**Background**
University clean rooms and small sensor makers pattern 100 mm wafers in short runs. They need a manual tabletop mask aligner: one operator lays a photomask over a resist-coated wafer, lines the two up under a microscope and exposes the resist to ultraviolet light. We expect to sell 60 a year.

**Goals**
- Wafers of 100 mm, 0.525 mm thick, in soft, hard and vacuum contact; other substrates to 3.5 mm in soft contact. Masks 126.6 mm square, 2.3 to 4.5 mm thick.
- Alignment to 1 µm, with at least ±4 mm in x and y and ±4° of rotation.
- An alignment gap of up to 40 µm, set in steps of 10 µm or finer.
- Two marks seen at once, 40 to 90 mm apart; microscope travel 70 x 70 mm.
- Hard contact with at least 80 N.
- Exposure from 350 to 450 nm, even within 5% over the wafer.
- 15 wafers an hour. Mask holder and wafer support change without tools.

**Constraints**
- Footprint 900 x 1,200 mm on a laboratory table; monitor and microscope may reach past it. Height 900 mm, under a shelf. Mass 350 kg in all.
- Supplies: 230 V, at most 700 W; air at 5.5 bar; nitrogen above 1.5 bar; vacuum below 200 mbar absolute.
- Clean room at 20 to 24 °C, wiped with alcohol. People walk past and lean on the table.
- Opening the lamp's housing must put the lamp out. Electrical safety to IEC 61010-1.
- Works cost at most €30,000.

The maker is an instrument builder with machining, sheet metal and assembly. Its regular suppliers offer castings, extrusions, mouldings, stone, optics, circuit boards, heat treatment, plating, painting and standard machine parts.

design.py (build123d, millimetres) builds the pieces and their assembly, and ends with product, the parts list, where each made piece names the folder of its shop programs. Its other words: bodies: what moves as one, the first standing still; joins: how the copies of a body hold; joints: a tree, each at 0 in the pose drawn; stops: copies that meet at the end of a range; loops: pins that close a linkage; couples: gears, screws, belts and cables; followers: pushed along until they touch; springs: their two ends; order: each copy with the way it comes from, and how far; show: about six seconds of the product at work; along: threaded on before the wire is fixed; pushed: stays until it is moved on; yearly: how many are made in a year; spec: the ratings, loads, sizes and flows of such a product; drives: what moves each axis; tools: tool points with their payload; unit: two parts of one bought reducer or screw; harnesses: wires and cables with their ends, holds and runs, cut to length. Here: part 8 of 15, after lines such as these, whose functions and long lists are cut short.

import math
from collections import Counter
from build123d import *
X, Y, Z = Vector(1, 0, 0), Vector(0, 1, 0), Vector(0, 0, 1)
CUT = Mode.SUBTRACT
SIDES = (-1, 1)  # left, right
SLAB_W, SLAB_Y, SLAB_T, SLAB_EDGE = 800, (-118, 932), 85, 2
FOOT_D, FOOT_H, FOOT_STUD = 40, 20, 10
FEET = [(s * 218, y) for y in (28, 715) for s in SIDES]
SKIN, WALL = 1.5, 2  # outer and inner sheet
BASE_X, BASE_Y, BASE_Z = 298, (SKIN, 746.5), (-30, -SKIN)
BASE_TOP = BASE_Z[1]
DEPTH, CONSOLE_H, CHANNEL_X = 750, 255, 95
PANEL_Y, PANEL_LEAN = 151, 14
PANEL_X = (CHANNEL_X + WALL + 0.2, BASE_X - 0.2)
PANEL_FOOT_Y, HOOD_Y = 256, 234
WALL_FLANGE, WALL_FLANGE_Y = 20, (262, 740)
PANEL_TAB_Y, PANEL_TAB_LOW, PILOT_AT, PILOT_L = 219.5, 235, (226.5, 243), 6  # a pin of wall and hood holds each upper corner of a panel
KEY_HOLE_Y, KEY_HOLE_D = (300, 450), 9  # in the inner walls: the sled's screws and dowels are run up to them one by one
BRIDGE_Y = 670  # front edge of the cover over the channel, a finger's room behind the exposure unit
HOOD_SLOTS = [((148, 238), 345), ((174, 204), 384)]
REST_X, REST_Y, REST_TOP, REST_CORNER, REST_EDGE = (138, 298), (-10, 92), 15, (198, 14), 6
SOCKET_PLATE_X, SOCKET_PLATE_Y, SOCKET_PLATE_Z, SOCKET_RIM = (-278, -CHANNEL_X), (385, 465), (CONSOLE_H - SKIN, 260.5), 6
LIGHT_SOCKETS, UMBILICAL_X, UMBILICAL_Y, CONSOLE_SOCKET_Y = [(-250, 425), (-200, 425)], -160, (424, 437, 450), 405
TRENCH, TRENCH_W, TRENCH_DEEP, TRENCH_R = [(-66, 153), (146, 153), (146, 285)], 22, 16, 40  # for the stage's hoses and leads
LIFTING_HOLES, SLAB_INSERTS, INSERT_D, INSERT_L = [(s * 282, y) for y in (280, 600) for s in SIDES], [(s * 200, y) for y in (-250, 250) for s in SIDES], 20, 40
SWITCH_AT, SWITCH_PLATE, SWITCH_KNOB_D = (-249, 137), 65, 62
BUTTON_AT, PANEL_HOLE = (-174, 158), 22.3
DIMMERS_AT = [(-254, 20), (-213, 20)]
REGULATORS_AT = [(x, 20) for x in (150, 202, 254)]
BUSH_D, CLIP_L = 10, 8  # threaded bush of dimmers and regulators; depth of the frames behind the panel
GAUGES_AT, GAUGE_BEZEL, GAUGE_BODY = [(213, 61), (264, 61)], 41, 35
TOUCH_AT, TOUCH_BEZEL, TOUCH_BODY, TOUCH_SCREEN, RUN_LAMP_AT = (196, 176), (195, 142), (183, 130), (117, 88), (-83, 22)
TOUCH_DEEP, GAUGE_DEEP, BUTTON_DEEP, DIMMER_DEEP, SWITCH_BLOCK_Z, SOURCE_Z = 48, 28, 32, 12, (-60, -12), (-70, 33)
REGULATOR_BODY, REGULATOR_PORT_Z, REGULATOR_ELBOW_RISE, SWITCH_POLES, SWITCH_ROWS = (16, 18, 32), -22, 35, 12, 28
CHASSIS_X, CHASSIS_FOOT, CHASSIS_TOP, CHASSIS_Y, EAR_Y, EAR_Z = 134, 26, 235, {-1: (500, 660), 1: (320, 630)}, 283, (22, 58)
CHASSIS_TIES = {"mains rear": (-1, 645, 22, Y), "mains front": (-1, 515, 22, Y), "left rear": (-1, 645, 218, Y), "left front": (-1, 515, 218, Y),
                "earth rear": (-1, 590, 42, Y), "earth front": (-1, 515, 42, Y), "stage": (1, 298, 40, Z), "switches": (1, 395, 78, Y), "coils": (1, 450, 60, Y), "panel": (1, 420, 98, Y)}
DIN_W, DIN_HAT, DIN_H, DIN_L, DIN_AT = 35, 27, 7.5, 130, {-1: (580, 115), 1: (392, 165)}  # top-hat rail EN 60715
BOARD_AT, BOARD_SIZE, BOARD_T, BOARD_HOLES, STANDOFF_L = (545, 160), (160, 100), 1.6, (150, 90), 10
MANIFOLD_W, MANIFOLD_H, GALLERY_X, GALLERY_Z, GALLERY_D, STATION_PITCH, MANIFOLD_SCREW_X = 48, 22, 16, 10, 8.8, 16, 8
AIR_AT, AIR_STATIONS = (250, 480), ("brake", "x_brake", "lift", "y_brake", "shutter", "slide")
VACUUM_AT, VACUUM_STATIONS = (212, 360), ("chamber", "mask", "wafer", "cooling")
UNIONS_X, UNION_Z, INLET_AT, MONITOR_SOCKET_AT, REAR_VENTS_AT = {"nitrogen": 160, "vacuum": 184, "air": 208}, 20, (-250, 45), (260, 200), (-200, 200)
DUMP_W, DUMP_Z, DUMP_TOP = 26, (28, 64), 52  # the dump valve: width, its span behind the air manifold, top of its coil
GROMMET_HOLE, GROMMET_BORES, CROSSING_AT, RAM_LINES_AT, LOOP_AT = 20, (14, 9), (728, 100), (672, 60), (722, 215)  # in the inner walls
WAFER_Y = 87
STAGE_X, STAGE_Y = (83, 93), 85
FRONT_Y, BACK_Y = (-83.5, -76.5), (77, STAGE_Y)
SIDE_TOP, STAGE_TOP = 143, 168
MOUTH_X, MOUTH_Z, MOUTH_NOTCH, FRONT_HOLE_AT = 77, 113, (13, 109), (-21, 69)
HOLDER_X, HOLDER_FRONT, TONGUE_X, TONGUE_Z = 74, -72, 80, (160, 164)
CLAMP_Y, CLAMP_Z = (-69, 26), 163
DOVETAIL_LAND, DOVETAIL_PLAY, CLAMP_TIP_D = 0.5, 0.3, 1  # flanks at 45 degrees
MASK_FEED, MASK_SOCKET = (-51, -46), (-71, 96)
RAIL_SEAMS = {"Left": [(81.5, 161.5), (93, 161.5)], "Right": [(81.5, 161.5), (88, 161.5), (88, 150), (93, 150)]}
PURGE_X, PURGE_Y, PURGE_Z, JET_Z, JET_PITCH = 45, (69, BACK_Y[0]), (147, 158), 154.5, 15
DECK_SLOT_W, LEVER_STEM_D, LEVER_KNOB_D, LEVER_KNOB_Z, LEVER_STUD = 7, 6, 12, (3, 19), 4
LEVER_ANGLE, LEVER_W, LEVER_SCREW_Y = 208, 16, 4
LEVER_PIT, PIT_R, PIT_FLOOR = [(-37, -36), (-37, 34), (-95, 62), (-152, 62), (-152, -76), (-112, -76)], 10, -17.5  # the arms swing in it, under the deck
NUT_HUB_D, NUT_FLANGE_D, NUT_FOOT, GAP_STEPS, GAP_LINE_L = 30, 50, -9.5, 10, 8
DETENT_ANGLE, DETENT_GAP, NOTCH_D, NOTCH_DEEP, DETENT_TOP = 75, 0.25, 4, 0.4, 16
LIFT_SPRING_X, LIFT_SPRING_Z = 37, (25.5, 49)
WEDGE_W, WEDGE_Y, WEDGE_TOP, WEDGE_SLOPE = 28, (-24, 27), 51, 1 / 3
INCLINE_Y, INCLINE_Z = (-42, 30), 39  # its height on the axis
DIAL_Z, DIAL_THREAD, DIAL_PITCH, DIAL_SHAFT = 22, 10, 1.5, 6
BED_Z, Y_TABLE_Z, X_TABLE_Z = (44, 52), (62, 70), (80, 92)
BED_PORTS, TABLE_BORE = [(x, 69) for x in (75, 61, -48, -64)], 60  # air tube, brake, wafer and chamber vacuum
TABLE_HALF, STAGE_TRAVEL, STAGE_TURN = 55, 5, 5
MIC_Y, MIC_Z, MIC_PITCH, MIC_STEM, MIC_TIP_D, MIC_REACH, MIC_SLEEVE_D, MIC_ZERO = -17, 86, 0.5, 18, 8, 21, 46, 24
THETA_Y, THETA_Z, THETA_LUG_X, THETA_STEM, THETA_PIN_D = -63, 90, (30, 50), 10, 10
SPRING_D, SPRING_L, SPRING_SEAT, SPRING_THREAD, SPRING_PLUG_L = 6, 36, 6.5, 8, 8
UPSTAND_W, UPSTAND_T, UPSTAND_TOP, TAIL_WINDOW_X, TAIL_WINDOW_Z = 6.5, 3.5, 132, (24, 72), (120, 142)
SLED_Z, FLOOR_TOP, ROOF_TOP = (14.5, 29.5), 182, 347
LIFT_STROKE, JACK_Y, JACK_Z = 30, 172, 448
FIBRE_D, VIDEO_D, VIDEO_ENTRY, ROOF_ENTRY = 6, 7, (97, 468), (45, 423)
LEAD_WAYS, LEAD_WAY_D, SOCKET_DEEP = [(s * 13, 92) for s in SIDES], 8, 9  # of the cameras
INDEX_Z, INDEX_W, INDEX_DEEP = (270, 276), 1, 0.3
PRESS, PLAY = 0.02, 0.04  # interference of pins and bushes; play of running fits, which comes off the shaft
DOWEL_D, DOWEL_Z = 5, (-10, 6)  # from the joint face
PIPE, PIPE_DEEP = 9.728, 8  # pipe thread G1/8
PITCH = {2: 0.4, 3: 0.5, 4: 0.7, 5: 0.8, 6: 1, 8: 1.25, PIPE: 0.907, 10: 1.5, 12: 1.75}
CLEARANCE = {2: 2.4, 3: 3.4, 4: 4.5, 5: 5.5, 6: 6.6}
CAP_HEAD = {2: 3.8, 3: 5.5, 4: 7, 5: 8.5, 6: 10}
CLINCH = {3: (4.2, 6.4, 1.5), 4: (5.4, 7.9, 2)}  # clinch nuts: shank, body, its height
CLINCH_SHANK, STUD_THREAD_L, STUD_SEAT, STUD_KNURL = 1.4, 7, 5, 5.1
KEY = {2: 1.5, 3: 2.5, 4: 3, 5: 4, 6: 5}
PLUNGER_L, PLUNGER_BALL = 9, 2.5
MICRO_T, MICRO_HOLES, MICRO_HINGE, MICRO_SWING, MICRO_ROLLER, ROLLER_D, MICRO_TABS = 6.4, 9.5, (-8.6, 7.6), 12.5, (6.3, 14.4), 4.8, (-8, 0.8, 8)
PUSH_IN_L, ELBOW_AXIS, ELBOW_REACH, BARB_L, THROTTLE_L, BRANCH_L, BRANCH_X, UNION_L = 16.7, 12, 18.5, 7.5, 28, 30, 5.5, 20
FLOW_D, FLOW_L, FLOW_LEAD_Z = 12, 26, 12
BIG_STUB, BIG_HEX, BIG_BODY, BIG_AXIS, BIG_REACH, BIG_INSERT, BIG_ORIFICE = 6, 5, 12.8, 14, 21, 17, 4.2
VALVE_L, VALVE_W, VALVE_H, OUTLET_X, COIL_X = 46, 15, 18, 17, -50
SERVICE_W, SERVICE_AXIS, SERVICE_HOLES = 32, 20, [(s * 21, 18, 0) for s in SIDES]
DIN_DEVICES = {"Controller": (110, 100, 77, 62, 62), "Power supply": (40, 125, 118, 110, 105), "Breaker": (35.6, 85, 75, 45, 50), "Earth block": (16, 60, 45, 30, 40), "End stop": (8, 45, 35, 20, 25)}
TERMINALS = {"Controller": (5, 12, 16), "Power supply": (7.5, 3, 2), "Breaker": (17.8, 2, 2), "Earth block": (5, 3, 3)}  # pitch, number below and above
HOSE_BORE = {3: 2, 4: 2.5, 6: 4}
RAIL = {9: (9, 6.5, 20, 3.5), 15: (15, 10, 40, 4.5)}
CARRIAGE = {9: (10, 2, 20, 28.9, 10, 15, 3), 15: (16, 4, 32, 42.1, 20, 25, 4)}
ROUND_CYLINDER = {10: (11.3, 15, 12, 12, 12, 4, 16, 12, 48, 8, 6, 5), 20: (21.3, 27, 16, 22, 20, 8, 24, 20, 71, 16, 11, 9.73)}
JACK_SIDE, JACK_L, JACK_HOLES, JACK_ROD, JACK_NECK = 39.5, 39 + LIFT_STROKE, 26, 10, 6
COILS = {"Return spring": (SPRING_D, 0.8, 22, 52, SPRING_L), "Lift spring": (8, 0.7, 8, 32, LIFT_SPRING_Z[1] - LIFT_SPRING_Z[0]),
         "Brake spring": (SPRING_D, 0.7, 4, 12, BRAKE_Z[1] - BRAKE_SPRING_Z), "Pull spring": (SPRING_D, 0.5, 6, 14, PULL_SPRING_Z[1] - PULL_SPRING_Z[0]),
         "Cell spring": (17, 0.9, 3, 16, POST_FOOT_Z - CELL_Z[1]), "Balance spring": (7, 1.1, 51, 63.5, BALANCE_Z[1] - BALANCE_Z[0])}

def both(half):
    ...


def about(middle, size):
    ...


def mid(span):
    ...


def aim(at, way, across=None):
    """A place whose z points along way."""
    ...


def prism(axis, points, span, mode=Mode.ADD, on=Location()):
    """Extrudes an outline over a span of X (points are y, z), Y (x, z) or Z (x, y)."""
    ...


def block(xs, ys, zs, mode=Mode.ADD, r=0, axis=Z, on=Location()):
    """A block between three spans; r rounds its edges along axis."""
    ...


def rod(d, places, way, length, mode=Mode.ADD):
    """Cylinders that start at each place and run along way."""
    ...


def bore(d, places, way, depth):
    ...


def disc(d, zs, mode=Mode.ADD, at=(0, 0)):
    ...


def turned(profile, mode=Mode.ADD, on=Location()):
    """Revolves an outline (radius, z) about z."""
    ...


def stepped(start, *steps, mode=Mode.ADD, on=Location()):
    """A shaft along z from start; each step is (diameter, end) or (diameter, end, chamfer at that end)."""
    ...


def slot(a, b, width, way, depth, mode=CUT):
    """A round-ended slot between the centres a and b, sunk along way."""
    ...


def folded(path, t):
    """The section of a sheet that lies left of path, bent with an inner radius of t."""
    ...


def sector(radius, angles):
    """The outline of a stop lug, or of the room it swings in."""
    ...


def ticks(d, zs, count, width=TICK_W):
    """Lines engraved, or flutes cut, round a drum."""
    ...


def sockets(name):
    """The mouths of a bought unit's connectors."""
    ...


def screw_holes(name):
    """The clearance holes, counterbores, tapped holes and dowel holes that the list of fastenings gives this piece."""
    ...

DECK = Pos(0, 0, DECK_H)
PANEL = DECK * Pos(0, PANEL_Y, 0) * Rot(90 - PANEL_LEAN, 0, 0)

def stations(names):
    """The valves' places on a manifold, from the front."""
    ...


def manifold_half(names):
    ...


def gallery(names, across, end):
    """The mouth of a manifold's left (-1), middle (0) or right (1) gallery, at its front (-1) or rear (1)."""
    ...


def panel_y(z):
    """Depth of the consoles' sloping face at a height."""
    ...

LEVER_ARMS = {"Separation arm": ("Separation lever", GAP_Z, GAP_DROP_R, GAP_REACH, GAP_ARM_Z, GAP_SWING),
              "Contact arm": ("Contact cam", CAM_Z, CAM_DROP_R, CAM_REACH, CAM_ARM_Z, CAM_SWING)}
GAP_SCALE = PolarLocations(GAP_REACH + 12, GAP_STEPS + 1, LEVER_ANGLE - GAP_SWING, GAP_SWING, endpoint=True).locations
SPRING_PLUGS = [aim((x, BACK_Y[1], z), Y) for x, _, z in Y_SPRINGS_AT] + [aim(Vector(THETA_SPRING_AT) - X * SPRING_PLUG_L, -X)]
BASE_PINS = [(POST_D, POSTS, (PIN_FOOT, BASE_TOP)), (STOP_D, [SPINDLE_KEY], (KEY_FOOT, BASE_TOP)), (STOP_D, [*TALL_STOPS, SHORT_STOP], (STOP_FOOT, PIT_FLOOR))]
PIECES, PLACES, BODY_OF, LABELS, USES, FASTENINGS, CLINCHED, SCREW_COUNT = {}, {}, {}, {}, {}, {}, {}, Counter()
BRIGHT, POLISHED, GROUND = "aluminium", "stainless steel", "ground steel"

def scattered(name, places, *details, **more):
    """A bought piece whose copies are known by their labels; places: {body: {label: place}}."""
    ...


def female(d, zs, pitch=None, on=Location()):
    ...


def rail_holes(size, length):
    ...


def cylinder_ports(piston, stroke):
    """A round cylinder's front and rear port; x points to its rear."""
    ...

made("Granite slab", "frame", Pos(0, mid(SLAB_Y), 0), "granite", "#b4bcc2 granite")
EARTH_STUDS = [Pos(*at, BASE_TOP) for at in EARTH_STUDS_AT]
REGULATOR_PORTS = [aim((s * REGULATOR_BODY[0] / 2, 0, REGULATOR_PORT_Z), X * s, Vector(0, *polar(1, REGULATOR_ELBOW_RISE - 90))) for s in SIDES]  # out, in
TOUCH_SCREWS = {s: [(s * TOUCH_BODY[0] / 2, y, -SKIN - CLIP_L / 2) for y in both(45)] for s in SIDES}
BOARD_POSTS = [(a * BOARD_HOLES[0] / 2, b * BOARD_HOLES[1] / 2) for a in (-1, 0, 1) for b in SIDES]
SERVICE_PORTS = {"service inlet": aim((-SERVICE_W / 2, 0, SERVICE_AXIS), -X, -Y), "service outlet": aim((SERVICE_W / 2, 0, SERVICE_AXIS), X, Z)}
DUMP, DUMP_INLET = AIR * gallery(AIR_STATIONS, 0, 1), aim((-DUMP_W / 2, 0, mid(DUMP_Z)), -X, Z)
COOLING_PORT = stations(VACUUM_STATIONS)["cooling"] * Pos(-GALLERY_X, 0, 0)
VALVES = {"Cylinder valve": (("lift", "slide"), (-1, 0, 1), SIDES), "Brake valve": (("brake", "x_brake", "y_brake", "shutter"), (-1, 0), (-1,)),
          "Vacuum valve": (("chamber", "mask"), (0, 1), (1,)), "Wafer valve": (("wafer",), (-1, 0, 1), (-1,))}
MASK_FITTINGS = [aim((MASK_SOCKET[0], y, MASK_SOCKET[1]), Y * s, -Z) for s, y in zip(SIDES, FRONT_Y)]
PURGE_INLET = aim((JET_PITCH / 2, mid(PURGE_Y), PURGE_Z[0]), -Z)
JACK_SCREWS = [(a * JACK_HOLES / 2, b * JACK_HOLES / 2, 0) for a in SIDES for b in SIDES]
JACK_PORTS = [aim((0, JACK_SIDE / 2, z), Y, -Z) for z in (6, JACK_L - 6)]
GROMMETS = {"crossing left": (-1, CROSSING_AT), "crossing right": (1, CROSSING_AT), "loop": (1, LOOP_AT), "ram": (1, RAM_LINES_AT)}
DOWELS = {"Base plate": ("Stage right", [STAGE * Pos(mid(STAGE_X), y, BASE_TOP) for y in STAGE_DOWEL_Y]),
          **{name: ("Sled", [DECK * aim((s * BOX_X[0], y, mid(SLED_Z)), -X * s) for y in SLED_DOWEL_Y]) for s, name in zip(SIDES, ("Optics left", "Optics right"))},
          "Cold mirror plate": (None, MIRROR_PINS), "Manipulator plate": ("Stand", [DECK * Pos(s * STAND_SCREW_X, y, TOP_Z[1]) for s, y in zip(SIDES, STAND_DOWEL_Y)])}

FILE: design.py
scattered("Dowel", {body: {f"{k} dowel of {name}": at * Pos(0, 0, DOWEL_Z[0]) for name, (_, seats) in DOWELS.items() if BODY_OF[f"{name}-1"] == body for k, at in enumerate(seats)}
                    for body in ("frame", "exposure unit", "manipulator")}, "extractable dowel pin DIN 7979, 5 x 16", "hardened steel", GROUND, 2.1, threads=female(3, (0, 6)))


# ======== Standard parts

def make_screw(standard, d, length):
    with BuildPart() as screw:
        r, key = d / 2, KEY[d]
        head = {"ISO4762": [(r, 0), (CAP_HEAD[d] / 2, 0), (CAP_HEAD[d] / 2, 0.9 * d), (CAP_HEAD[d] / 2 - 0.1 * d, d)],
                "ISO7380": [(r, 0), (0.95 * d, 0), (0.95 * d, 0.08 * d), (0.86 * d, 0.22 * d), (0.4 * d, 0.55 * d)],
                "ISO10642": [(r, -0.62 * d), (1.12 * d, 0)], "ISO4026": [(r, 0)]}[standard]
        top = head[-1][1]
        turned([(0, -length), (0.77 * r, -length), (r, 0.12 * d - length), *head, (0, top)])
        with BuildSketch(Plane.XY.offset(top)):
            RegularPolygon((key if standard == "ISO4762" else 0.7 * key) / 2, 6, major_radius=False)
        extrude(amount=-0.45 * d, mode=CUT)
    return screw.part


def make_pin(d, length):
    with BuildPart() as pin:
        disc(d, (0, length))
        chamfer(pin.edges().filter_by(GeomType.CIRCLE), 0.08 * d)
    return pin.part


def make_dowel():
    with BuildPart() as dowel:
        add(make_pin(DOWEL_D, DOWEL_Z[1] - DOWEL_Z[0]))
        disc(3, (0, 6), CUT)
    return dowel.part


def make_nut(d, across, high):
    with BuildPart() as nut:
        with BuildSketch():
            RegularPolygon(across / 2, 6, major_radius=False)
            Circle(d / 2, mode=CUT)
        extrude(amount=high)
    return nut.part


def make_ring(d, outer, high):
    with BuildPart() as ring:
        with BuildSketch():
            Circle(outer / 2)
            Circle(d / 2, mode=CUT)
        extrude(amount=high)
    return ring.part


def rail_section(size, play):
    w, h = RAIL[size][0] / 2 + play, RAIL[size][1]
    flank = [(w, 0), (w, 0.45 * h), (w - 0.09 * size, 0.63 * h), (w, 0.8 * h), (w, h + play)]
    return flank + [(-y, z) for y, z in flank[::-1]]


def make_rail(size, length):
    _, high, _, sunk = RAIL[size]
    with BuildPart() as rail:
        prism(X, rail_section(size, 0), both(length / 2))
        with Locations(*[(x, 0, high) for x in rail_holes(size, length)]):
            CounterBoreHole(1.75, 3, sunk)
    return rail.part


def make_carriage(size):
    top, under, wide, long, dx, dy, deep = CARRIAGE[size]
    with BuildPart() as carriage:
        block(both(0.325 * long), both(wide / 2), (under, top))
        block(both(long / 2), both(wide / 2 - 0.3), (under, top - 0.4))  # end caps with wipers
        prism(X, rail_section(size, 0.05), both(long), CUT)
        bore(3, [(a * dx / 2, b * dy / 2, top) for a in SIDES for b in SIDES], -Z, deep)
    return carriage.part


def make_round_cylinder(piston, stroke, vent=0):
    """A single-acting one has a vent in place of its front port."""
    barrel, cap, cap_l, nose, nose_l, rod_d, _, _, pivot, eye_w, eye_r, port = ROUND_CYLINDER[piston]
    pivot, end = -pivot - stroke, eye_r - pivot - stroke
    with BuildPart() as body:
        stepped(end, (cap, end + cap_l), (barrel, -cap_l), (cap, 0), (nose, nose_l, 0.8))
        block(both(eye_w / 2), both(eye_r), (pivot, end))
        rod(2 * eye_r, [(-eye_w / 2, 0, pivot)], X, eye_w)
        bore(rod_d, [(-eye_w, 0, pivot)], X, 2 * eye_w)
        stepped(end + cap_l, (piston, -cap_l), (rod_d + 0.1, nose_l), mode=CUT)
        for s, at in zip(SIDES, cylinder_ports(piston, stroke)):
            stepped(rod_d / 2 + 1 - cap / 2, (vent if vent and s < 0 else port, 0), mode=CUT, on=at)
            bore(piston / 6, [(0, 0.4 * piston, at.position.Z)], Z * s, cap_l / 2)
    return body.part


def make_band_reed(piston):
    """A reed switch on its band round the barrel; its lead leaves along -z."""
    r = ROUND_CYLINDER[piston][0] / 2
    with BuildPart() as reed:
        disc(2 * r + 1.6, both(3))
        block((r, r + 5), both(2.5), both(10), r=0.8)
        block(both(1.3), (-r - 5, 0), both(3))  # the band's ears
        disc(2 * r, both(3), CUT)
        block(both(0.5), (-r - 5, 0), both(3), CUT)
        stepped(-3, (2, 1.3), (3.5, 2.7), on=aim((0, -r - 3, 0), X))  # clamp screw M2
    return reed.part


def make_round_cylinder_rod(piston, stroke):
    _, _, cap_l, _, _, rod_d, neck, thread_l, pivot, _, eye_r, _ = ROUND_CYLINDER[piston]
    with BuildPart() as ram:
        stepped(eye_r - pivot - stroke + cap_l, (piston - 0.1, -cap_l - stroke), (rod_d, neck + thread_l, 0.5))
    return ram.part


def make_lift_cylinder():
    with BuildPart() as body:
        block(both(JACK_SIDE / 2), both(JACK_SIDE / 2), (0, JACK_L), r=4)
        rod(16, [(JACK_SIDE / 2, 0, JACK_L - 10)], X, 4)  # cap of the end lock
        bore(5, JACK_SCREWS, Z, 9)
        stepped(12, (25, JACK_L - 12), (JACK_ROD + 0.1, JACK_L), mode=CUT)
        for s, port in zip(SIDES, JACK_PORTS):
            stepped(-12, (2.5, -4.5), (5, 0), mode=CUT, on=port)
            bore(2, [port.position - Y * 10.5], Z * -s, 7)
            block(about(s * 9, 3.6), about(JACK_SIDE / 2, 8), (0, JACK_L), CUT)  # undercut groove for a reed switch
            block(about(s * 9, 5), about(JACK_SIDE / 2 - 2.5, 3), (0, JACK_L), CUT)
    return body.part


def make_lift_reed():
    """A reed switch that slides into the groove from its end; its own set screw presses its shoulders against the groove's lips."""
    with BuildPart() as reed:
        block(both(2.45), (-3.9, -1), both(10))
        block(both(1.8), (-1, 0), both(10))
        bore(1.5, [(0, -2, 7)], Y, 2)  # socket of the set screw
        rod(3.5, [(0, 0, 0)], Y, 3)
    return reed.part


def make_lift_cylinder_rod():
    top = JACK_L + JACK_NECK
    with BuildPart() as ram:
        stepped(12, (24.9, JACK_L - 12 - LIFT_STROKE), (JACK_ROD, top, 0.3))
        disc(6, (top - 12, top), CUT)
    return ram.part


def port_stub(d):
    """A fitting's thread, M5 or G1/8, and its hexagon."""
    disc(d, (-3.4 if d == 5 else -5, 4))
    add(make_nut(d, 10 if d == 5 else 13, 4))


def tube_socket(tube, start, mouth, on=Location()):
    """The body, release collar and bore that take a tube."""
    stepped(start, (tube + 5.8, mouth - 2.2, 0.6), (tube + 1.9, mouth - 1.1), (tube + 4, mouth, 0.3), on=on)
    stepped(mouth - 15, (tube + 0.2, mouth), mode=CUT, on=on)


def make_push_in_fitting(d, tube):
    with BuildPart() as fitting:
        port_stub(d)
        tube_socket(tube, 0, PUSH_IN_L)
        disc(HOSE_BORE[tube], both(PUSH_IN_L), CUT)
    return fitting.part


def make_throttle():
    with BuildPart() as throttle:
        port_stub(5)
        tube_socket(4, 0, THROTTLE_L)
        stepped(0, (7, 8), (2.5, 11), (6, 14, 0.4), on=aim((0, 0, 8.5), X))  # needle
        disc(HOSE_BORE[4], both(THROTTLE_L), CUT)
    return throttle.part


def make_flow_switch():
    with BuildPart() as switch:
        port_stub(5)
        disc(FLOW_D, (4, FLOW_LEAD_Z + 4))
        tube_socket(4, 0, FLOW_L)
        disc(HOSE_BORE[4], both(FLOW_L), CUT)
    return switch.part


def make_push_in_branch():
    with BuildPart() as branch:
        port_stub(5)
        slot(*[(x, 0, 4) for x in both(BRANCH_X)], 10.5, Z, 10, Mode.ADD)
        for x in both(BRANCH_X):
            tube_socket(4, 14, BRANCH_L, Pos(x, 0))
            disc(HOSE_BORE[4], (9, BRANCH_L), CUT, (x, 0))
        slot(*[(x, 0, 7) for x in both(BRANCH_X)], 3, Z, 3)
        disc(HOSE_BORE[4], both(9), CUT)
    return branch.part


def make_inlet_union():
    with BuildPart() as union:
        disc(14, (-12, 4))
        add(make_nut(14, 17, 4))
        for s in SIDES:
            tube_socket(6, 0, UNION_L, aim((0, 0, 0), Z * s))
        disc(HOSE_BORE[6], both(UNION_L), CUT)
    return union.part


def make_silencer():
    with BuildPart() as silencer:
        port_stub(PIPE)
        turned([(0, 4), (5.5, 4), (4, 18, 1), (0, 18)])
        disc(5, both(15), CUT)
    return silencer.part


def make_gallery_plug():
    with BuildPart() as plug:
        disc(PIPE, (-5, 0))
        with BuildSketch():
            RegularPolygon(2.5, 6, major_radius=False)
        extrude(amount=-3, mode=CUT)
    return plug.part


def make_service_elbow(tube=6):
    arm = aim((0, 0, BIG_AXIS), X)
    with BuildPart() as elbow:
        add(make_nut(PIPE, 13, BIG_HEX))
        stepped(BIG_HEX, (PIPE, -BIG_STUB, 0.5))
        disc(BIG_BODY, (BIG_HEX, BIG_AXIS + BIG_BODY / 2))
        fillet(elbow.edges().group_by(Axis.Z)[-1], 4)
        stepped(0, (BIG_BODY - 0.2, BIG_REACH - 2.5, 0.6), (tube + 1.9, BIG_REACH - 1.4), (tube + 4, BIG_REACH, 0.3), on=arm)
        disc(BIG_ORIFICE, both(BIG_AXIS), CUT)
        stepped(-2.5, (BIG_ORIFICE + 0.3, BIG_REACH - BIG_INSERT), (tube + 0.2, BIG_REACH), mode=CUT, on=arm)
    return elbow.part


def make_push_in_elbow(d, tube=4):
    arm = aim((0, 0, ELBOW_AXIS), X)
    with BuildPart() as elbow:
        port_stub(d)
        stepped(4, (tube + 5.5, ELBOW_AXIS + tube + 1.5, 0.5))
        tube_socket(tube, 0, ELBOW_REACH, arm)
        disc(HOSE_BORE[tube], both(ELBOW_AXIS), CUT)
        stepped(-1.5, (HOSE_BORE[tube] + 0.5, ELBOW_REACH), mode=CUT, on=arm)
    return elbow.part


def make_filter_regulator():
    upright = aim((0, 0, SERVICE_AXIS), Y)
    with BuildPart() as unit:
        prism(Z, [(-14, -12, 2), (14, -12, 2), (14, 12), (26, 12, 2), (26, 24, 2), (-26, 24, 2), (-26, 12, 2), (-14, 12)], (0, 2))
        block(both(SERVICE_W / 2), both(14), (2, 36), r=3, axis=Y)
        turned([(0, -72), (4, -72), (4, -62), (13, -62, 6), (13, -20), (14.5, -20), (14.5, -14), (0, -14)], on=upright)  # bowl and drain
        stepped(14, (26, 22, 1), (20, 34), (24, 56, 2), on=upright)  # spring bonnet and knob
        stepped(36, (12, 40), (27, 50, 0.5))  # gauge
        disc(24, (49, 50), CUT)
        for port in SERVICE_PORTS.values():
            stepped(-SERVICE_W / 2, (HOSE_BORE[6], -PIPE_DEEP), (PIPE, 0), mode=CUT, on=port)
        screw_holes("Filter regulator")
    return unit.part


def make_hose_barb(d):
    with BuildPart() as barb:
        stepped(-3, (d, 2), (2, 5), (2.6, BARB_L, 0.4))
        add(make_nut(d, d + 2, 2))
        disc(1.4, (-3, BARB_L), CUT)
    return barb.part


def make_tube_coupling():
    with BuildPart() as coupling:
        turned([(0, -6), (1.4, -6), (1.85, -4), (0, -4)])  # barb
        stepped(-4, (3.1, 0), (5, 2), (2, 5), (2.6, BARB_L, 0.4))
        disc(1.4, (-6, BARB_L), CUT)
    return coupling.part


def make_spout_clamp():
    """It squeezes the air tube's spout by a quarter, behind the barb."""
    with BuildPart() as clamp:
        disc(5.5, (-3.3, -0.3))
        block((2, 4.2), both(1), (-3.3, -0.3))
        disc(4.5, (-3.3, -0.3), CUT)
    return clamp.part


def make_ball_plunger():
    with BuildPart() as sleeve:
        disc(4, (-PLUNGER_L, 0))
        chamfer(sleeve.edges().filter_by(GeomType.CIRCLE), 0.3)
        stepped(-5.5, (PLUNGER_BALL + 0.1, -0.15), (PLUNGER_BALL - 0.03, 0), mode=CUT)
        block(both(2), both(0.3), (-PLUNGER_L, 0.7 - PLUNGER_L), CUT)
    return sleeve.part


def make_plunger_ball():
    with BuildPart() as ball:
        with Locations((0, 0, DETENT_GAP + NOTCH_DEEP - PLUNGER_BALL / 2)):
            Sphere(PLUNGER_BALL / 2)
    return ball.part


def make_microswitch():
    with BuildPart() as case:
        block(both(9.9), (-2.9, 7.3), both(MICRO_T / 2), r=0.4)
        bore(2.35, [(x, 0, -MICRO_T / 2) for x in both(MICRO_HOLES / 2)], Z, MICRO_T)
        block((-4, -1), (4.5, 7.3), both(1.05), CUT)  # guide of the plunger
        disc(1.3, both(1.9), CUT, MICRO_HINGE)
    return case.part


def make_microswitch_tab():
    with BuildPart() as tab:
        block(both(0.25), (-9.3, -2.9), both(1.6))
        bore(1.6, [(-1, -7.1, 0)], X, 2)
    return tab.part


def make_microswitch_lever():
    arm = Pos(*MICRO_HINGE) * Rot(0, 0, 12.5)
    with BuildPart() as lever:
        disc(1.2, both(1.8), at=MICRO_HINGE)
        block((0, 16), both(0.15), both(1.8), on=arm)
        for s in SIDES:
            block((15, 17), (-0.15, 4.15), (s * 1.5, s * 1.8), on=arm)
        disc(ROLLER_D, both(1.5), at=MICRO_ROLLER)
        rod(2, [(-2.5, 6.3, 0)], Y, 2.55)  # plunger
    return lever.part


def make_disc_spring(d, outer, t, high):
    """DIN 2093, at its working height."""
    with BuildPart() as spring:
        turned([(outer / 2, 0), (outer / 2, t), (d / 2, high), (d / 2, high - t)])
    return spring.part


def make_o_ring(d, cord):
    with BuildPart() as ring:
        Torus((d + cord) / 2, cord / 2)
    return ring.part


def make_panel_socket(d, across, high):
    """A circular socket that screws into a wall."""
    with BuildPart() as socket:
        stepped(-SOCKET_DEEP, (d - 3, -6), (d, 3), (across - 1, high, 0.4))
        add(make_nut(d, across, 3))
        disc(across - 4, (high - 4, high), CUT)
    return socket.part


def make_standoff(d, across, length, stub, bush=None):
    with BuildPart() as post:
        with BuildSketch():
            RegularPolygon(across / 2, 6, major_radius=False)
        extrude(amount=length)
        disc(d, (-stub, 0))
        disc(bush or d, (length - 8, length), CUT)
    return post.part


def make_grommet(d):
    with BuildPart() as grommet:
        stepped(-2, (GROMMET_HOLE + 3, 0), (GROMMET_HOLE, WALL), (GROMMET_HOLE + 6, WALL + 4, 1.5))
        disc(d, both(WALL + 4), CUT)
    return grommet.part


def make_tie_mount():
    with BuildPart() as mount:
        block(both(4.5), (-14, 5), (0, 2), r=2)
        block(both(2.5), both(4), (0, 4.5))
        block(both(4.5), both(2), (1, 3), CUT)  # way of the tie
        screw_holes("Tie mount")
    return mount.part


def terminal_stud(z):
    """An M4 stud on a face, with its nut drawn up on a ring lug."""
    disc(4, (z, z + 7))
    with Locations((0, 0, z + 1)):
        add(make_nut(4, 7, 3.2))


def make_clinch_nut(d):
    shank, body, high = CLINCH[d]
    with BuildPart() as nut:
        stepped(-CLINCH_SHANK, (shank, 0), (body, high, 0.3))
        disc(d, (-CLINCH_SHANK, high), CUT)
    return nut.part


def make_sheet_stud():
    with BuildPart() as earth:
        stepped(-CLINCH_SHANK, (STUD_KNURL, 0), (8, 3))
        terminal_stud(3)
    return earth.part


def make_pilot_pin():
    with BuildPart() as pin:
        stepped(-CLINCH_SHANK, (STUD_KNURL, 0), (STUD_SEAT, PILOT_L, 1.2))
    return pin.part


def make_earth_stud():
    with BuildPart() as earth:
        disc(4, (-STUD_THREAD_L, 3))
        add(make_nut(4, 8, 3))
        terminal_stud(3)
    return earth.part


def coil_spring(name):
    outside, wire, _, _, fitted = COILS[name]
    return make_ring(outside - 2 * wire, outside, fitted)


# ======== Base and consoles

def make_granite_slab():
    with BuildPart() as slab:
        Box(SLAB_W, SLAB_Y[1] - SLAB_Y[0], SLAB_T, align=(Align.CENTER, Align.CENTER, Align.MIN))
        chamfer(slab.edges().group_by(Axis.Z)[-1], SLAB_EDGE)
        bore(INSERT_D + 0.2, [(*at, SLAB_T) for at in SLAB_INSERTS], -Z, INSERT_L)  # for eye bolts
    return slab.part


def make_foot():
    with BuildPart() as foot:
        stepped(0, (FOOT_D, 15, 1), (24, FOOT_H), (FOOT_STUD, FOOT_H + 20, 1))
    return foot.part


def make_base_plate():
    with BuildPart() as plate:
        block(both(BASE_X), BASE_Y, BASE_Z)
        chamfer(plate.edges().filter_by(Axis.X).group_by(Axis.Z)[-1].sort_by(Axis.Y)[0], SKIN)  # clears the deck sheet's bend
        bore(FOOT_STUD, [(*at, BASE_Z[0]) for at in FEET + LIFTING_HOLES], Z, -BASE_Z[0])
        for at in EARTH_STUDS:
            stepped(-8 - 3 * PITCH[4], (4 - PITCH[4], -8), (4, 0), mode=CUT, on=at)
        disc(NUT_HUB_D, (NUT_FOOT - 0.5, 0), CUT, (0, WAFER_Y))
        prism(Z, [(x, y + WAFER_Y, PIT_R) for x, y in LEVER_PIT], (PIT_FLOOR, BASE_TOP), CUT)
        for d, pins, (foot, face) in BASE_PINS:
            bore(d - PRESS, [(x, y + WAFER_Y, foot) for x, y in pins], Z, face - foot)
        with BuildSketch(Plane.XY.offset(BASE_TOP)):
            with BuildLine():
                FilletPolyline(*TRENCH, radius=TRENCH_R)
                offset(amount=TRENCH_W / 2)
            make_face()
        extrude(amount=-TRENCH_DEEP, dir=Z, mode=CUT)
        screw_holes("Base plate")
    return plate.part


def make_deck_sheet():
    with BuildPart() as sheet:
        prism(X, folded([(PANEL_Y - 0.5, 0), (0, 0), (0, BASE_Z[0])], SKIN), both(BASE_X))
        block(both(STAGE_X[1] + 0.3), (WAFER_Y + FRONT_Y[1] - 0.5, PANEL_Y), both(5), CUT)
        with BuildSketch(Plane((0, WAFER_Y, 0), X, Z)):  # the knobs' slots curve about the wafer's axis
            for *_, reach, _, swing in LEVER_ARMS.values():
                with BuildLine(mode=Mode.PRIVATE):
                    track = CenterArc((0, 0), reach, LEVER_ANGLE - swing, swing)
                SlotArc(track, DECK_SLOT_W)
        extrude(amount=-SKIN, mode=CUT)
        with BuildSketch(Plane((0, WAFER_Y, 0), X, Z)):  # scale of the separation lever, 5 micrometres a line
            with Locations(*GAP_SCALE):
                Rectangle(GAP_LINE_L, 0.5)
        extrude(amount=-0.2, mode=CUT)
        screw_holes("Deck sheet")
    return sheet.part


def panel_blank(side):
    edge, xs = HOOD_Y - 0.3, sorted(side * x for x in PANEL_X)
    path = [(edge, CONSOLE_H), (panel_y(CONSOLE_H), CONSOLE_H), (panel_y(BASE_TOP), BASE_TOP), (PANEL_FOOT_Y, BASE_TOP)]
    prism(X, folded(path, SKIN), xs)
    for x, inward in zip(xs, (1, -1)):  # tabs for the pilot pins
        block(sorted((x, x + inward * 3 * SKIN)), (PANEL_TAB_Y - 2, HOOD_Y), (PANEL_TAB_LOW, CONSOLE_H), CUT)
        prism(Y, folded([(x + inward * 10, CONSOLE_H), (x, CONSOLE_H), (x, PANEL_TAB_LOW)][::inward], SKIN), (PANEL_TAB_Y, edge))
        bore(STUD_SEAT + 0.4, [(x, *PILOT_AT)], X * inward, SKIN)


def make_left_panel():
    face = DECK.inverse() * PANEL
    with BuildPart() as panel:
        panel_blank(-1)
        with BuildSketch(Plane(face)):
            with Locations(SWITCH_AT, BUTTON_AT):
                Circle(PANEL_HOLE / 2)
            with Locations(*DIMMERS_AT):
                Circle(BUSH_D / 2 + 0.15)
        extrude(amount=-SKIN, mode=CUT)
        screw_holes("Left panel")
    return panel.part


def make_right_panel():
    face = DECK.inverse() * PANEL
    with BuildPart() as panel:
        panel_blank(1)
        with BuildSketch(Plane(face)):
            with Locations(TOUCH_AT):
                Rectangle(TOUCH_BODY[0] + 1, TOUCH_BODY[1] + 1)
            with Locations(*GAUGES_AT):
                Rectangle(GAUGE_BODY + 1, GAUGE_BODY + 0.4)
            with Locations(*REGULATORS_AT):
                Circle(BUSH_D / 2 + 0.15)
        extrude(amount=-SKIN, mode=CUT)
        screw_holes("Right panel")
    return panel.part


def handed(side):
    """Mirrors what is drawn for the right side into the left-hand piece."""
    if side == "Left":
        mirror(about=Plane.YZ, mode=Mode.REPLACE)


def wall(side):
    top, x = CONSOLE_H - SKIN, CHANNEL_X
    low, high, relief = BASE_TOP + 2 * WALL, top - 2 * WALL, WALL_FLANGE_Y[0] - 3
    with BuildPart() as sheet:
        prism(Y, folded([(x + WALL_FLANGE, top), (x, top), (x, BASE_TOP), (x + WALL_FLANGE + 15, BASE_TOP)], WALL), WALL_FLANGE_Y)
        prism(X, [(panel_y(BASE_TOP), BASE_TOP), (relief, BASE_TOP), (relief, low), (BASE_Y[1] - 0.5, low), (BASE_Y[1] - 0.5, high),
                  (relief, high), (relief, top), (panel_y(top), top)], (x, x + WALL))
        bore(GROMMET_HOLE, [(x, *at) for s, at in GROMMETS.values() if (s > 0) == (side == "Right")], X, WALL)
        bore(KEY_HOLE_D, [(x, y, mid(SLED_Z)) for y in KEY_HOLE_Y], X, WALL)
        handed(side)
        screw_holes(f"{side} wall")
    return sheet.part


def make_left_wall():
    return wall("Left")


def make_right_wall():
    return wall("Right")


def socket_pad(play, mode=Mode.ADD):
    (x0, x1), (y0, y1), rim = SOCKET_PLATE_X, SOCKET_PLATE_Y, SOCKET_RIM - play
    prism(Z, [(x0 + rim, y0 + rim, 4), (x1, y0 + rim), (x1, y1 - rim), (x0 + rim, y1 - rim, 4)], (SOCKET_PLATE_Z[0], CONSOLE_H), mode)


def hood(side):
    x, bend = BASE_X + SKIN, CONSOLE_H - 2 * SKIN
    with BuildPart() as sheet:
        prism(Y, folded([(x, BASE_Z[0]), (x, CONSOLE_H), (CHANNEL_X, CONSOLE_H)], SKIN), (HOOD_Y, DEPTH - 2 * SKIN))
        prism(X, [(0, BASE_Z[0]), (DEPTH, BASE_Z[0]), (DEPTH, bend), (HOOD_Y - 2, bend), (HOOD_Y - 2, CONSOLE_H), (panel_y(CONSOLE_H), CONSOLE_H, 3),
                  (PANEL_Y, 0), (0, 0, 3)], (BASE_X, x))
        prism(X, folded([(DEPTH, CONSOLE_H - 21), (DEPTH, CONSOLE_H), (DEPTH - 10, CONSOLE_H)], SKIN), (CHANNEL_X, BASE_X - 4))
        handed(side)
        if side == "Left":
            socket_pad(0.5, CUT)  # open toward the channel, so that the hood slides off under the socket plate
        else:
            for (x0, x1), y in HOOD_SLOTS:
                slot((x0 + 4, y, CONSOLE_H), (x1 - 4, y, CONSOLE_H), 8, -Z, SKIN)
        screw_holes(f"{side} hood")
    return sheet.part


def make_left_hood():
    return hood("Left")


def make_right_hood():
    return hood("Right")


def make_rear_panel():
    y = BASE_Y[1] + WALL
    with BuildPart() as panel:
        block(both(PANEL_X[1]), (BASE_Y[1], y), (BASE_Z[0], CONSOLE_H - 2 * WALL))
        prism(X, folded([(y, 200), (y, CONSOLE_H), (BRIDGE_Y, CONSOLE_H)], WALL), both(CHANNEL_X - 0.5))
        bore(14.3, [(x, y, UNION_Z) for x in UNIONS_X.values()], -Y, WALL)
        bore(16.3, [(MONITOR_SOCKET_AT[0], y, MONITOR_SOCKET_AT[1])], -Y, WALL)
        block(about(INLET_AT[0], 27.5), (BASE_Y[1], y), about(INLET_AT[1], 32), CUT, 1.5, Y)  # IEC 60320 C14
        with BuildSketch(Plane.XZ.offset(-y)):
            with Locations(REAR_VENTS_AT), GridLocations(10, 1, 15, 1):
                SlotOverall(50, 4, rotation=90)
        extrude(amount=WALL, mode=CUT)
        screw_holes("Rear panel")
    return panel.part


def make_side_trim():
    with BuildPart() as trim:
        block(both(WALL / 2), (0, DEPTH), (BASE_Z[0], 0), r=3, axis=X)
        screw_holes("Side trim")
    return trim.part


def hand_rest(side):
    (x0, x1), (y0, y1) = REST_X, REST_Y
    with BuildPart() as rest:
        prism(Z, [(x0, y0, 9), (x1, y0, 9), (x1, y1, 12), (REST_CORNER[0], y1, 14), (x0, REST_CORNER[1], 14)], (BASE_Z[0], REST_TOP))
        fillet(rest.edges().group_by(Axis.Z)[-1] + rest.edges().group_by(Axis.Z)[0], REST_EDGE)
        block((x0, x1), (0, y1), (BASE_Z[0], 0), CUT)
        handed(side)
        screw_holes(f"{side} rest")
    return rest.part


def make_left_rest():
    return hand_rest("Left")


def make_right_rest():
    return hand_rest("Right")


def make_socket_plate():
    with BuildPart() as plate:
        block(SOCKET_PLATE_X, SOCKET_PLATE_Y, (CONSOLE_H, SOCKET_PLATE_Z[1]), r=4)
        socket_pad(0)
        for at in (*LIGHT_SOCKETS, (UMBILICAL_X, CONSOLE_SOCKET_Y)):
            disc(16, SOCKET_PLATE_Z, CUT, at)
        for y in UMBILICAL_Y:
            disc(5, SOCKET_PLATE_Z, CUT, (UMBILICAL_X, y))
        screw_holes("Socket plate")
    return plate.part


def make_light_source():
    with BuildPart() as source:
        stepped(SOURCE_Z[0], (34, 0), (16, 7), (13, SOURCE_Z[1], 1))
        disc(FIBRE_D + 0.2, (15, SOURCE_Z[1]), CUT)
        sockets("Light source")
    return source.part


def switch_spigot(mode=Mode.ADD):
    """The barbed and keyed spigot that the contact block latches on."""
    z = SWITCH_BLOCK_Z[1]
    turned([(0, z - 10), (9.5, z - 10), (10.4, z - 7), (10, z - 7), (10, z), (0, z)], mode)
    block(both(1.5), (9, 10.8), (z - 7, z), mode)


def make_main_switch():
    with BuildPart() as switch:
        block(both(SWITCH_PLATE / 2), both(SWITCH_PLATE / 2), (0, 9), r=3)
        disc(22, (SWITCH_BLOCK_Z[1], 0))
        switch_spigot()
        disc(12, (1, 9), CUT)
        prism(Z, sector(16, (-10, 100)), (5, 9), CUT)
    return switch.part


def make_main_switch_block():
    with BuildPart() as contacts:
        block(both(24), both(24), SWITCH_BLOCK_Z, r=5)
        switch_spigot(CUT)
        bore(3.5, [(x, y, SWITCH_BLOCK_Z[0]) for x in both(SWITCH_POLES / 2) for y in both(SWITCH_ROWS / 2)], Z, 8)  # terminals
    return contacts.part


def make_main_switch_knob():
    r = SWITCH_KNOB_D / 2
    with BuildPart() as knob:
        turned([(0, 1), (5.95, 1), (5.95, 9.1), (r, 9.1), (r - 1, 27, 1), (r - 4, 27, 1), (r - 5, 16), (0, 16)])
        prism(Z, [(-6, 3 - r, 2), (6, 3 - r, 2), (7, 8, 3), (0, 20, 2), (-7, 8, 3)], (15, 36))
        disc(5, (32, 36), CUT)  # over the handle's screw
        block(both(4), (21, 25), (9, 16), CUT, 1)  # window for the position and the padlock
        prism(Z, sector(14, both(10)), (5.5, 10))
    return knob.part


def make_power_button():
    with BuildPart() as button:
        turned([(0, -BUTTON_DEEP), (9, -BUTTON_DEEP), (9, -12), (11, -12), (11, 0), (14.5, 0), (14.5, 0.8), (12, 2.5), (9.3, 2.5), (9.3, 1), (9, 1), (9, 2.5), (0, 2.5)])
    return button.part


def make_dimmer():
    with BuildPart() as dimmer:
        stepped(-SKIN - DIMMER_DEEP, (20, -SKIN), (BUSH_D, 4))
        disc(4, (-8, 4), CUT)
    return dimmer.part


def make_regulator():
    wide, high, long = REGULATOR_BODY
    with BuildPart() as regulator:
        block(both(wide / 2), both(high / 2), (-SKIN - long, -SKIN), r=2)
        disc(BUSH_D, (-SKIN, 4))
        disc(4, (-8, 4), CUT)
        for port in REGULATOR_PORTS:
            stepped(-wide / 2, (2, -4.5), (5, 0), mode=CUT, on=port)
    return regulator.part


def bushed_knob(d, top):
    with BuildPart() as knob:
        stepped(-8, (3.94, 4.5), (d, top, 1))
        ticks(d, (top - 10, top), 18, 0.7)
    return knob.part


def make_pressure_switch():
    with BuildPart() as gauge:
        block(both(GAUGE_BEZEL / 2), both(GAUGE_BEZEL / 2), (0, 3), r=2)
        block(both(15), both(15), (3, 5), r=2)
        block(both(GAUGE_BODY / 2), both(GAUGE_BODY / 2), (-GAUGE_DEEP, 0))
        disc(5, (-GAUGE_DEEP, 5 - GAUGE_DEEP), CUT)
        half, z = GAUGE_BODY / 2, -SKIN - CLIP_L
        prism(Y, [(-half - 0.4, z), (half + 0.4, z), (half, z - 3), (-half, z - 3)], both(5))  # barbs for the clip
        block(both(12), (-8, 11), (4, 5), CUT)
        rod(3.5, [(x, -11.5, 5) for x in (-8, 0, 8)], Z, 0.8)
        sockets("Pressure switch")
    return gauge.part


def make_pane(xs, ys, zs):
    with BuildPart() as pane:
        block(xs, ys, zs)
    return pane.part


def panel_clamp(wide, high, screwed=None):
    with BuildPart() as clamp:
        with BuildSketch(Plane.XY.offset(-SKIN)):
            Rectangle(wide + 8, high + 8)
            Rectangle(wide, high, mode=CUT)
        extrude(amount=-CLIP_L)
        if screwed:
            screw_holes(screwed)
    return clamp.part


def make_touch_panel():
    with BuildPart() as panel:
        block(both(TOUCH_BEZEL[0] / 2), both(TOUCH_BEZEL[1] / 2), (0, 6), r=3)
        chamfer(panel.edges().group_by(Axis.Z)[-1], 1.5)
        block(both(TOUCH_BODY[0] / 2), both(TOUCH_BODY[1] / 2), (-TOUCH_DEEP, 0))
        block(both(TOUCH_SCREEN[0] / 2 + 14), both(TOUCH_SCREEN[1] / 2 + 9), (5.5, 6), CUT)
        block(both(TOUCH_SCREEN[0] / 2), both(TOUCH_SCREEN[1] / 2), (3, 6), CUT)
        disc(2.5, (5, 6), CUT, RUN_LAMP_AT)
        for s in SIDES:
            bore(3, TOUCH_SCREWS[s], X * -s, 6)
        sockets("Touch panel")
    return panel.part


# ======== Electrics and pneumatics

def chassis(side, name):
    x, ys = CHASSIS_X, CHASSIS_Y[side]
    with BuildPart() as sheet:
        prism(Y, folded([(x, CHASSIS_TOP), (x, BASE_TOP), (x + CHASSIS_FOOT, BASE_TOP)], WALL), ys)
        if side > 0:
            block((x, x + WALL), (EAR_Y, ys[0] + 10), EAR_Z, r=4, axis=X)
        with BuildSketch(Plane.YZ.offset(x)):  # pairs of slots for cable ties
            with Locations(*[Pos(y, z) * Rot(0, 0, 90 * along.Z) for s, y, z, along in CHASSIS_TIES.values() if s == side]), GridLocations(1, 8, 1, 2):
                SlotOverall(7, 3)
        extrude(amount=WALL, mode=CUT)
        handed("Left" if side < 0 else "Right")
        screw_holes(name)
    return sheet.part


def make_mains_plate():
    return chassis(-1, "Mains plate")


def make_control_plate():
    return chassis(1, "Control plate")


def make_interface_board():
    with BuildPart() as board:
        block(both(BOARD_SIZE[0] / 2), both(BOARD_SIZE[1] / 2), (0, BOARD_T))
        bore(3.2, [(*at, 0) for at in BOARD_POSTS], Z, BOARD_T)
    return board.part


def make_hat_rail():
    flank = [(DIN_HAT / 2, 0), (DIN_HAT / 2, DIN_H - 1), (DIN_W / 2, DIN_H - 1)]
    with BuildPart() as rail:
        prism(X, folded([(-y, z) for y, z in flank[::-1]] + flank, 1), both(DIN_L / 2))
        screw_holes("Hat rail")
    return rail.part

def make_rail_device(name):
    (wide, high, deep, front, shoulder), (pitch, *terminals) = DIN_DEVICES[name], TERMINALS.get(name, [0])
    flank = [(DIN_W / 2, DIN_H), (DIN_W / 2, DIN_H - 1), (DIN_W / 2 - 1.5, DIN_H - 1), (DIN_W / 2 - 1.5, 2.5), (high / 2, 2.5), (high / 2, shoulder, 1), (front / 2, shoulder), (front / 2, deep, 2)]
    with BuildPart() as case:
        prism(X, flank + [(-y, *rest) for y, *rest in flank[::-1]], both(wide / 2))
        for s, count in zip(SIDES, terminals):
            row = [(k - (count - 1) / 2) * pitch for k in range(count)]
            bore(3, [(x, s * high / 2, shoulder - 8) for x in row], Y * -s, 6)
            bore(3.5, [(x, s * (high / 2 - 4), shoulder) for x in row], -Z, 3)
        sockets(name)
    return case.part


def make_mains_inlet():
    with BuildPart() as inlet:
        prism(Z, [(s * x, s * y, 3) for s in SIDES for x, y in ((15.5, -18), (25, -4), (25, 4), (15.5, 18))], (0, 3))
        block(both(13.6), both(15.8), (-24, 0), r=2)
        prism(Z, [(-12, -3), (12, -3), (12, 8), (7, 13), (-7, 13), (-12, 8)], (-14, 3), CUT)
        block(both(11), (-14, -6), (2, 3), CUT)  # fuse drawer
        for x, y in ((-7, 3), (7, 3), (0, 7)):
            block(about(x, 2), about(y, 4), (-14, -1))
        screw_holes("Mains inlet")
    return inlet.part


def manifold(name, names):
    half = manifold_half(names)
    with BuildPart() as body:
        block(both(MANIFOLD_W / 2), both(half), (0, MANIFOLD_H))
        for mouth in (gallery(names, k, s) for k in (-1, 0, 1) for s in SIDES):
            stepped(-half, (GALLERY_D, -PIPE_DEEP), (PIPE, 0), mode=CUT, on=mouth)
        for places, galleries, _ in VALVES.values():
            for at in (at for station, at in stations(names).items() if station in places):
                bore(3, [at.position + X * k * GALLERY_X for k in galleries], -Z, MANIFOLD_H - GALLERY_Z)
        if "cooling" in names:
            stepped(GALLERY_Z - MANIFOLD_H, (5 - PITCH[5], -5), (5, 0), mode=CUT, on=COOLING_PORT)
        screw_holes(name)
    return body.part


def make_air_manifold():
    return manifold("Air manifold", AIR_STATIONS)


def make_vacuum_manifold():
    return manifold("Vacuum manifold", VACUUM_STATIONS)


def make_valve(name):
    _, galleries, outlets = VALVES[name]
    with BuildPart() as valve:
        block(both(VALVE_L / 2), both(VALVE_W / 2), (0, VALVE_H))
        block((COIL_X, -VALVE_L / 2), both(VALVE_W / 2 - 0.5), (1, VALVE_H + 2), r=2, axis=X)
        bore(CLEARANCE[3], [(x, 0, 0) for x in both(MANIFOLD_SCREW_X)], Z, VALVE_H)
        bore(3, [(k * GALLERY_X, 0, 0) for k in galleries], Z, 5)
        bore(5, [(s * OUTLET_X, 0, VALVE_H) for s in outlets], -Z, 4.5)
        sockets(name)
    return valve.part


def make_dump_valve():
    """It lies along z on its nipple, with its coil toward -y."""
    (z0, z1), half = DUMP_Z, DUMP_W / 2
    with BuildPart() as valve:
        port_stub(PIPE)
        disc(11, (4, z0))
        block(both(half), (-30, 9), DUMP_Z, r=2, axis=Y)
        block(both(half - 4), (-DUMP_TOP, -30), (z0 + 6, z1 - 6), r=2, axis=Y)
        rod(11, [(half, -18, mid(DUMP_Z))], X, 14)  # silencer
        stepped(-half, (HOSE_BORE[6], -PIPE_DEEP), (PIPE, 0), mode=CUT, on=DUMP_INLET)
        disc(HOSE_BORE[6] + 1, (-5, mid(DUMP_Z) + 3), CUT)
        sockets("Dump valve")
    return valve.part


# ======== Stage box

def stage_side(side):
    with BuildPart() as plate:
        prism(X, [(FRONT_Y[0], 0.2), (FRONT_Y[1], 0.2), (FRONT_Y[1], BASE_TOP), (STAGE_Y, BASE_TOP), (STAGE_Y, SIDE_TOP), (FRONT_Y[0], SIDE_TOP)], STAGE_X)
        bore(MIC_STEM, [(STAGE_X[0], MIC_Y, MIC_Z)], X, 10)
        if side == "Right":
            slot(*[(STAGE_X[0], y, THETA_Z) for y in about(THETA_Y, 2 * STAGE_TRAVEL)], 13, X, 10)
        handed(side)
        screw_holes(f"Stage {side.lower()}")
    return plate.part


def make_stage_left():
    return stage_side("Left")


def make_stage_right():
    return stage_side("Right")


def front_openings():
    """The notch under the mouth, and the hole through which the tables' rails are greased."""
    ys = (-STAGE_Y, FRONT_Y[1])
    block(both(MOUTH_NOTCH[0]), ys, (MOUTH_NOTCH[1], SIDE_TOP), CUT, 3.5, Y)
    bore(CLEARANCE[4], [(FRONT_HOLE_AT[0], ys[0], FRONT_HOLE_AT[1])], Y, ys[1] - ys[0])


def make_stage_front():
    with BuildPart() as front:
        block(both(STAGE_X[0]), FRONT_Y, (0.2, MOUTH_Z))
        bore(BUSH_D, [(0, FRONT_Y[0], DIAL_Z)], Y, 10)
        bore(5, [MASK_FITTINGS[0].position], Y, 10)
        front_openings()
        screw_holes("Stage front")
    return front.part


def make_stage_facing():
    with BuildPart() as sheet:
        block(both(STAGE_X[1]), (-STAGE_Y, FRONT_Y[0]), (0.2, SIDE_TOP - 0.2))
        block(both(MOUTH_X), (-STAGE_Y, FRONT_Y[0]), (MOUTH_Z, STAGE_TOP), CUT, 2, Y)
        bore(BUSH_D + 0.5, [(0, -STAGE_Y, DIAL_Z)], Y, SKIN)
        bore(13, [MASK_FITTINGS[0].position], -Y, SKIN)
        front_openings()
        screw_holes("Stage facing")
    return sheet.part


def make_stage_back():
    flank = [(STAGE_X[0], BASE_TOP), (STAGE_X[0], SIDE_TOP - 0.2), (HOLDER_X - 0.2, SIDE_TOP - 0.2, 3.5), (HOLDER_X - 0.2, STAGE_TOP)]
    with BuildPart() as plate:
        prism(Y, flank + [(-x, *rest) for x, *rest in flank[::-1]], BACK_Y)
        bore(SPRING_THREAD, [at.position for at in SPRING_PLUGS[:2]], -Y, SPRING_PLUG_L)
        block(TAIL_WINDOW_X, BACK_Y, TAIL_WINDOW_Z, CUT, 3.5, Y)  # room for the slide's tail, and the way to its dog
        screw_holes("Stage back")
    return plate.part


def make_purge_bar():
    """The stage's back closes its gallery; five jets blow nitrogen between mask and wafer."""
    with BuildPart() as bar:
        block(both(PURGE_X), PURGE_Y, PURGE_Z)
        slot(*[(x, PURGE_Y[1], JET_Z) for x in both(2 * JET_PITCH)], 4, -Y, 6)
        bore(1, [(k * JET_PITCH, PURGE_Y[0], JET_Z) for k in range(-2, 3)], Y, 2)
        bore(3, [PURGE_INLET.position], Z, JET_Z - PURGE_Z[0])
        screw_holes("Purge bar")
    return bar.part


def make_table_bed():
    z0, z1 = BED_Z
    with BuildPart() as bed:
        block(both(STAGE_X[0]), (FRONT_Y[1] + 0.5, BACK_Y[0] - 0.5), BED_Z)
        block(both(WEDGE_W / 2 + 8), (-STAGE_Y, INCLINE_Y[1] + 6), BED_Z, CUT, 6.5)
        disc(TABLE_BORE, BED_Z, CUT)  # way to the rotor nut
        bore(5, [(*at, z0) for at in BED_PORTS], Z, z1 - z0)
        bore(6, [(MASK_SOCKET[0], FRONT_Y[1] + ELBOW_AXIS, z0), (JET_PITCH / 2, BED_PORTS[0][1], z0)], Z, z1 - z0)  # mask and purge hoses
        bore(COILS["Lift spring"][0] + 0.5, [(x, 0, z0) for x in both(LIFT_SPRING_X)], Z, LIFT_SPRING_Z[1] - z0)
        screw_holes("Table bed")
    return bed.part


def top_rail(side):
    """The clamp screws wedge the holder under the left rail's dovetail; the right one stands clear."""
    z0, x, root = TONGUE_Z[0], STAGE_X[1], TONGUE_X - 0.1 + DOVETAIL_LAND + DOVETAIL_PLAY * (side == "Right")
    with BuildPart() as rail:
        prism(Y, [(HOLDER_X + 4, SIDE_TOP), (x, SIDE_TOP), (x, STAGE_TOP), (HOLDER_X, STAGE_TOP), (HOLDER_X, z0 + root - HOLDER_X),
                  (root, z0), (HOLDER_X, z0), (HOLDER_X, z0 - 4), (HOLDER_X + 4, z0 - 4)], both(STAGE_Y))
        for (xa, za), (xb, zb) in zip(RAIL_SEAMS[side], RAIL_SEAMS[side][1:]):
            slot((xa, -STAGE_Y, za), (xb, -STAGE_Y, zb), INDEX_W, Y, INDEX_DEEP)
        if side == "Right":
            bore(5, [(HOLDER_X, y, CLAMP_Z) for y in CLAMP_Y], X, x - HOLDER_X)
        handed(side)
        screw_holes(f"{side} top rail")
    return rail.part


def make_left_top_rail():
    return top_rail("Left")


def make_right_top_rail():
    return top_rail("Right")
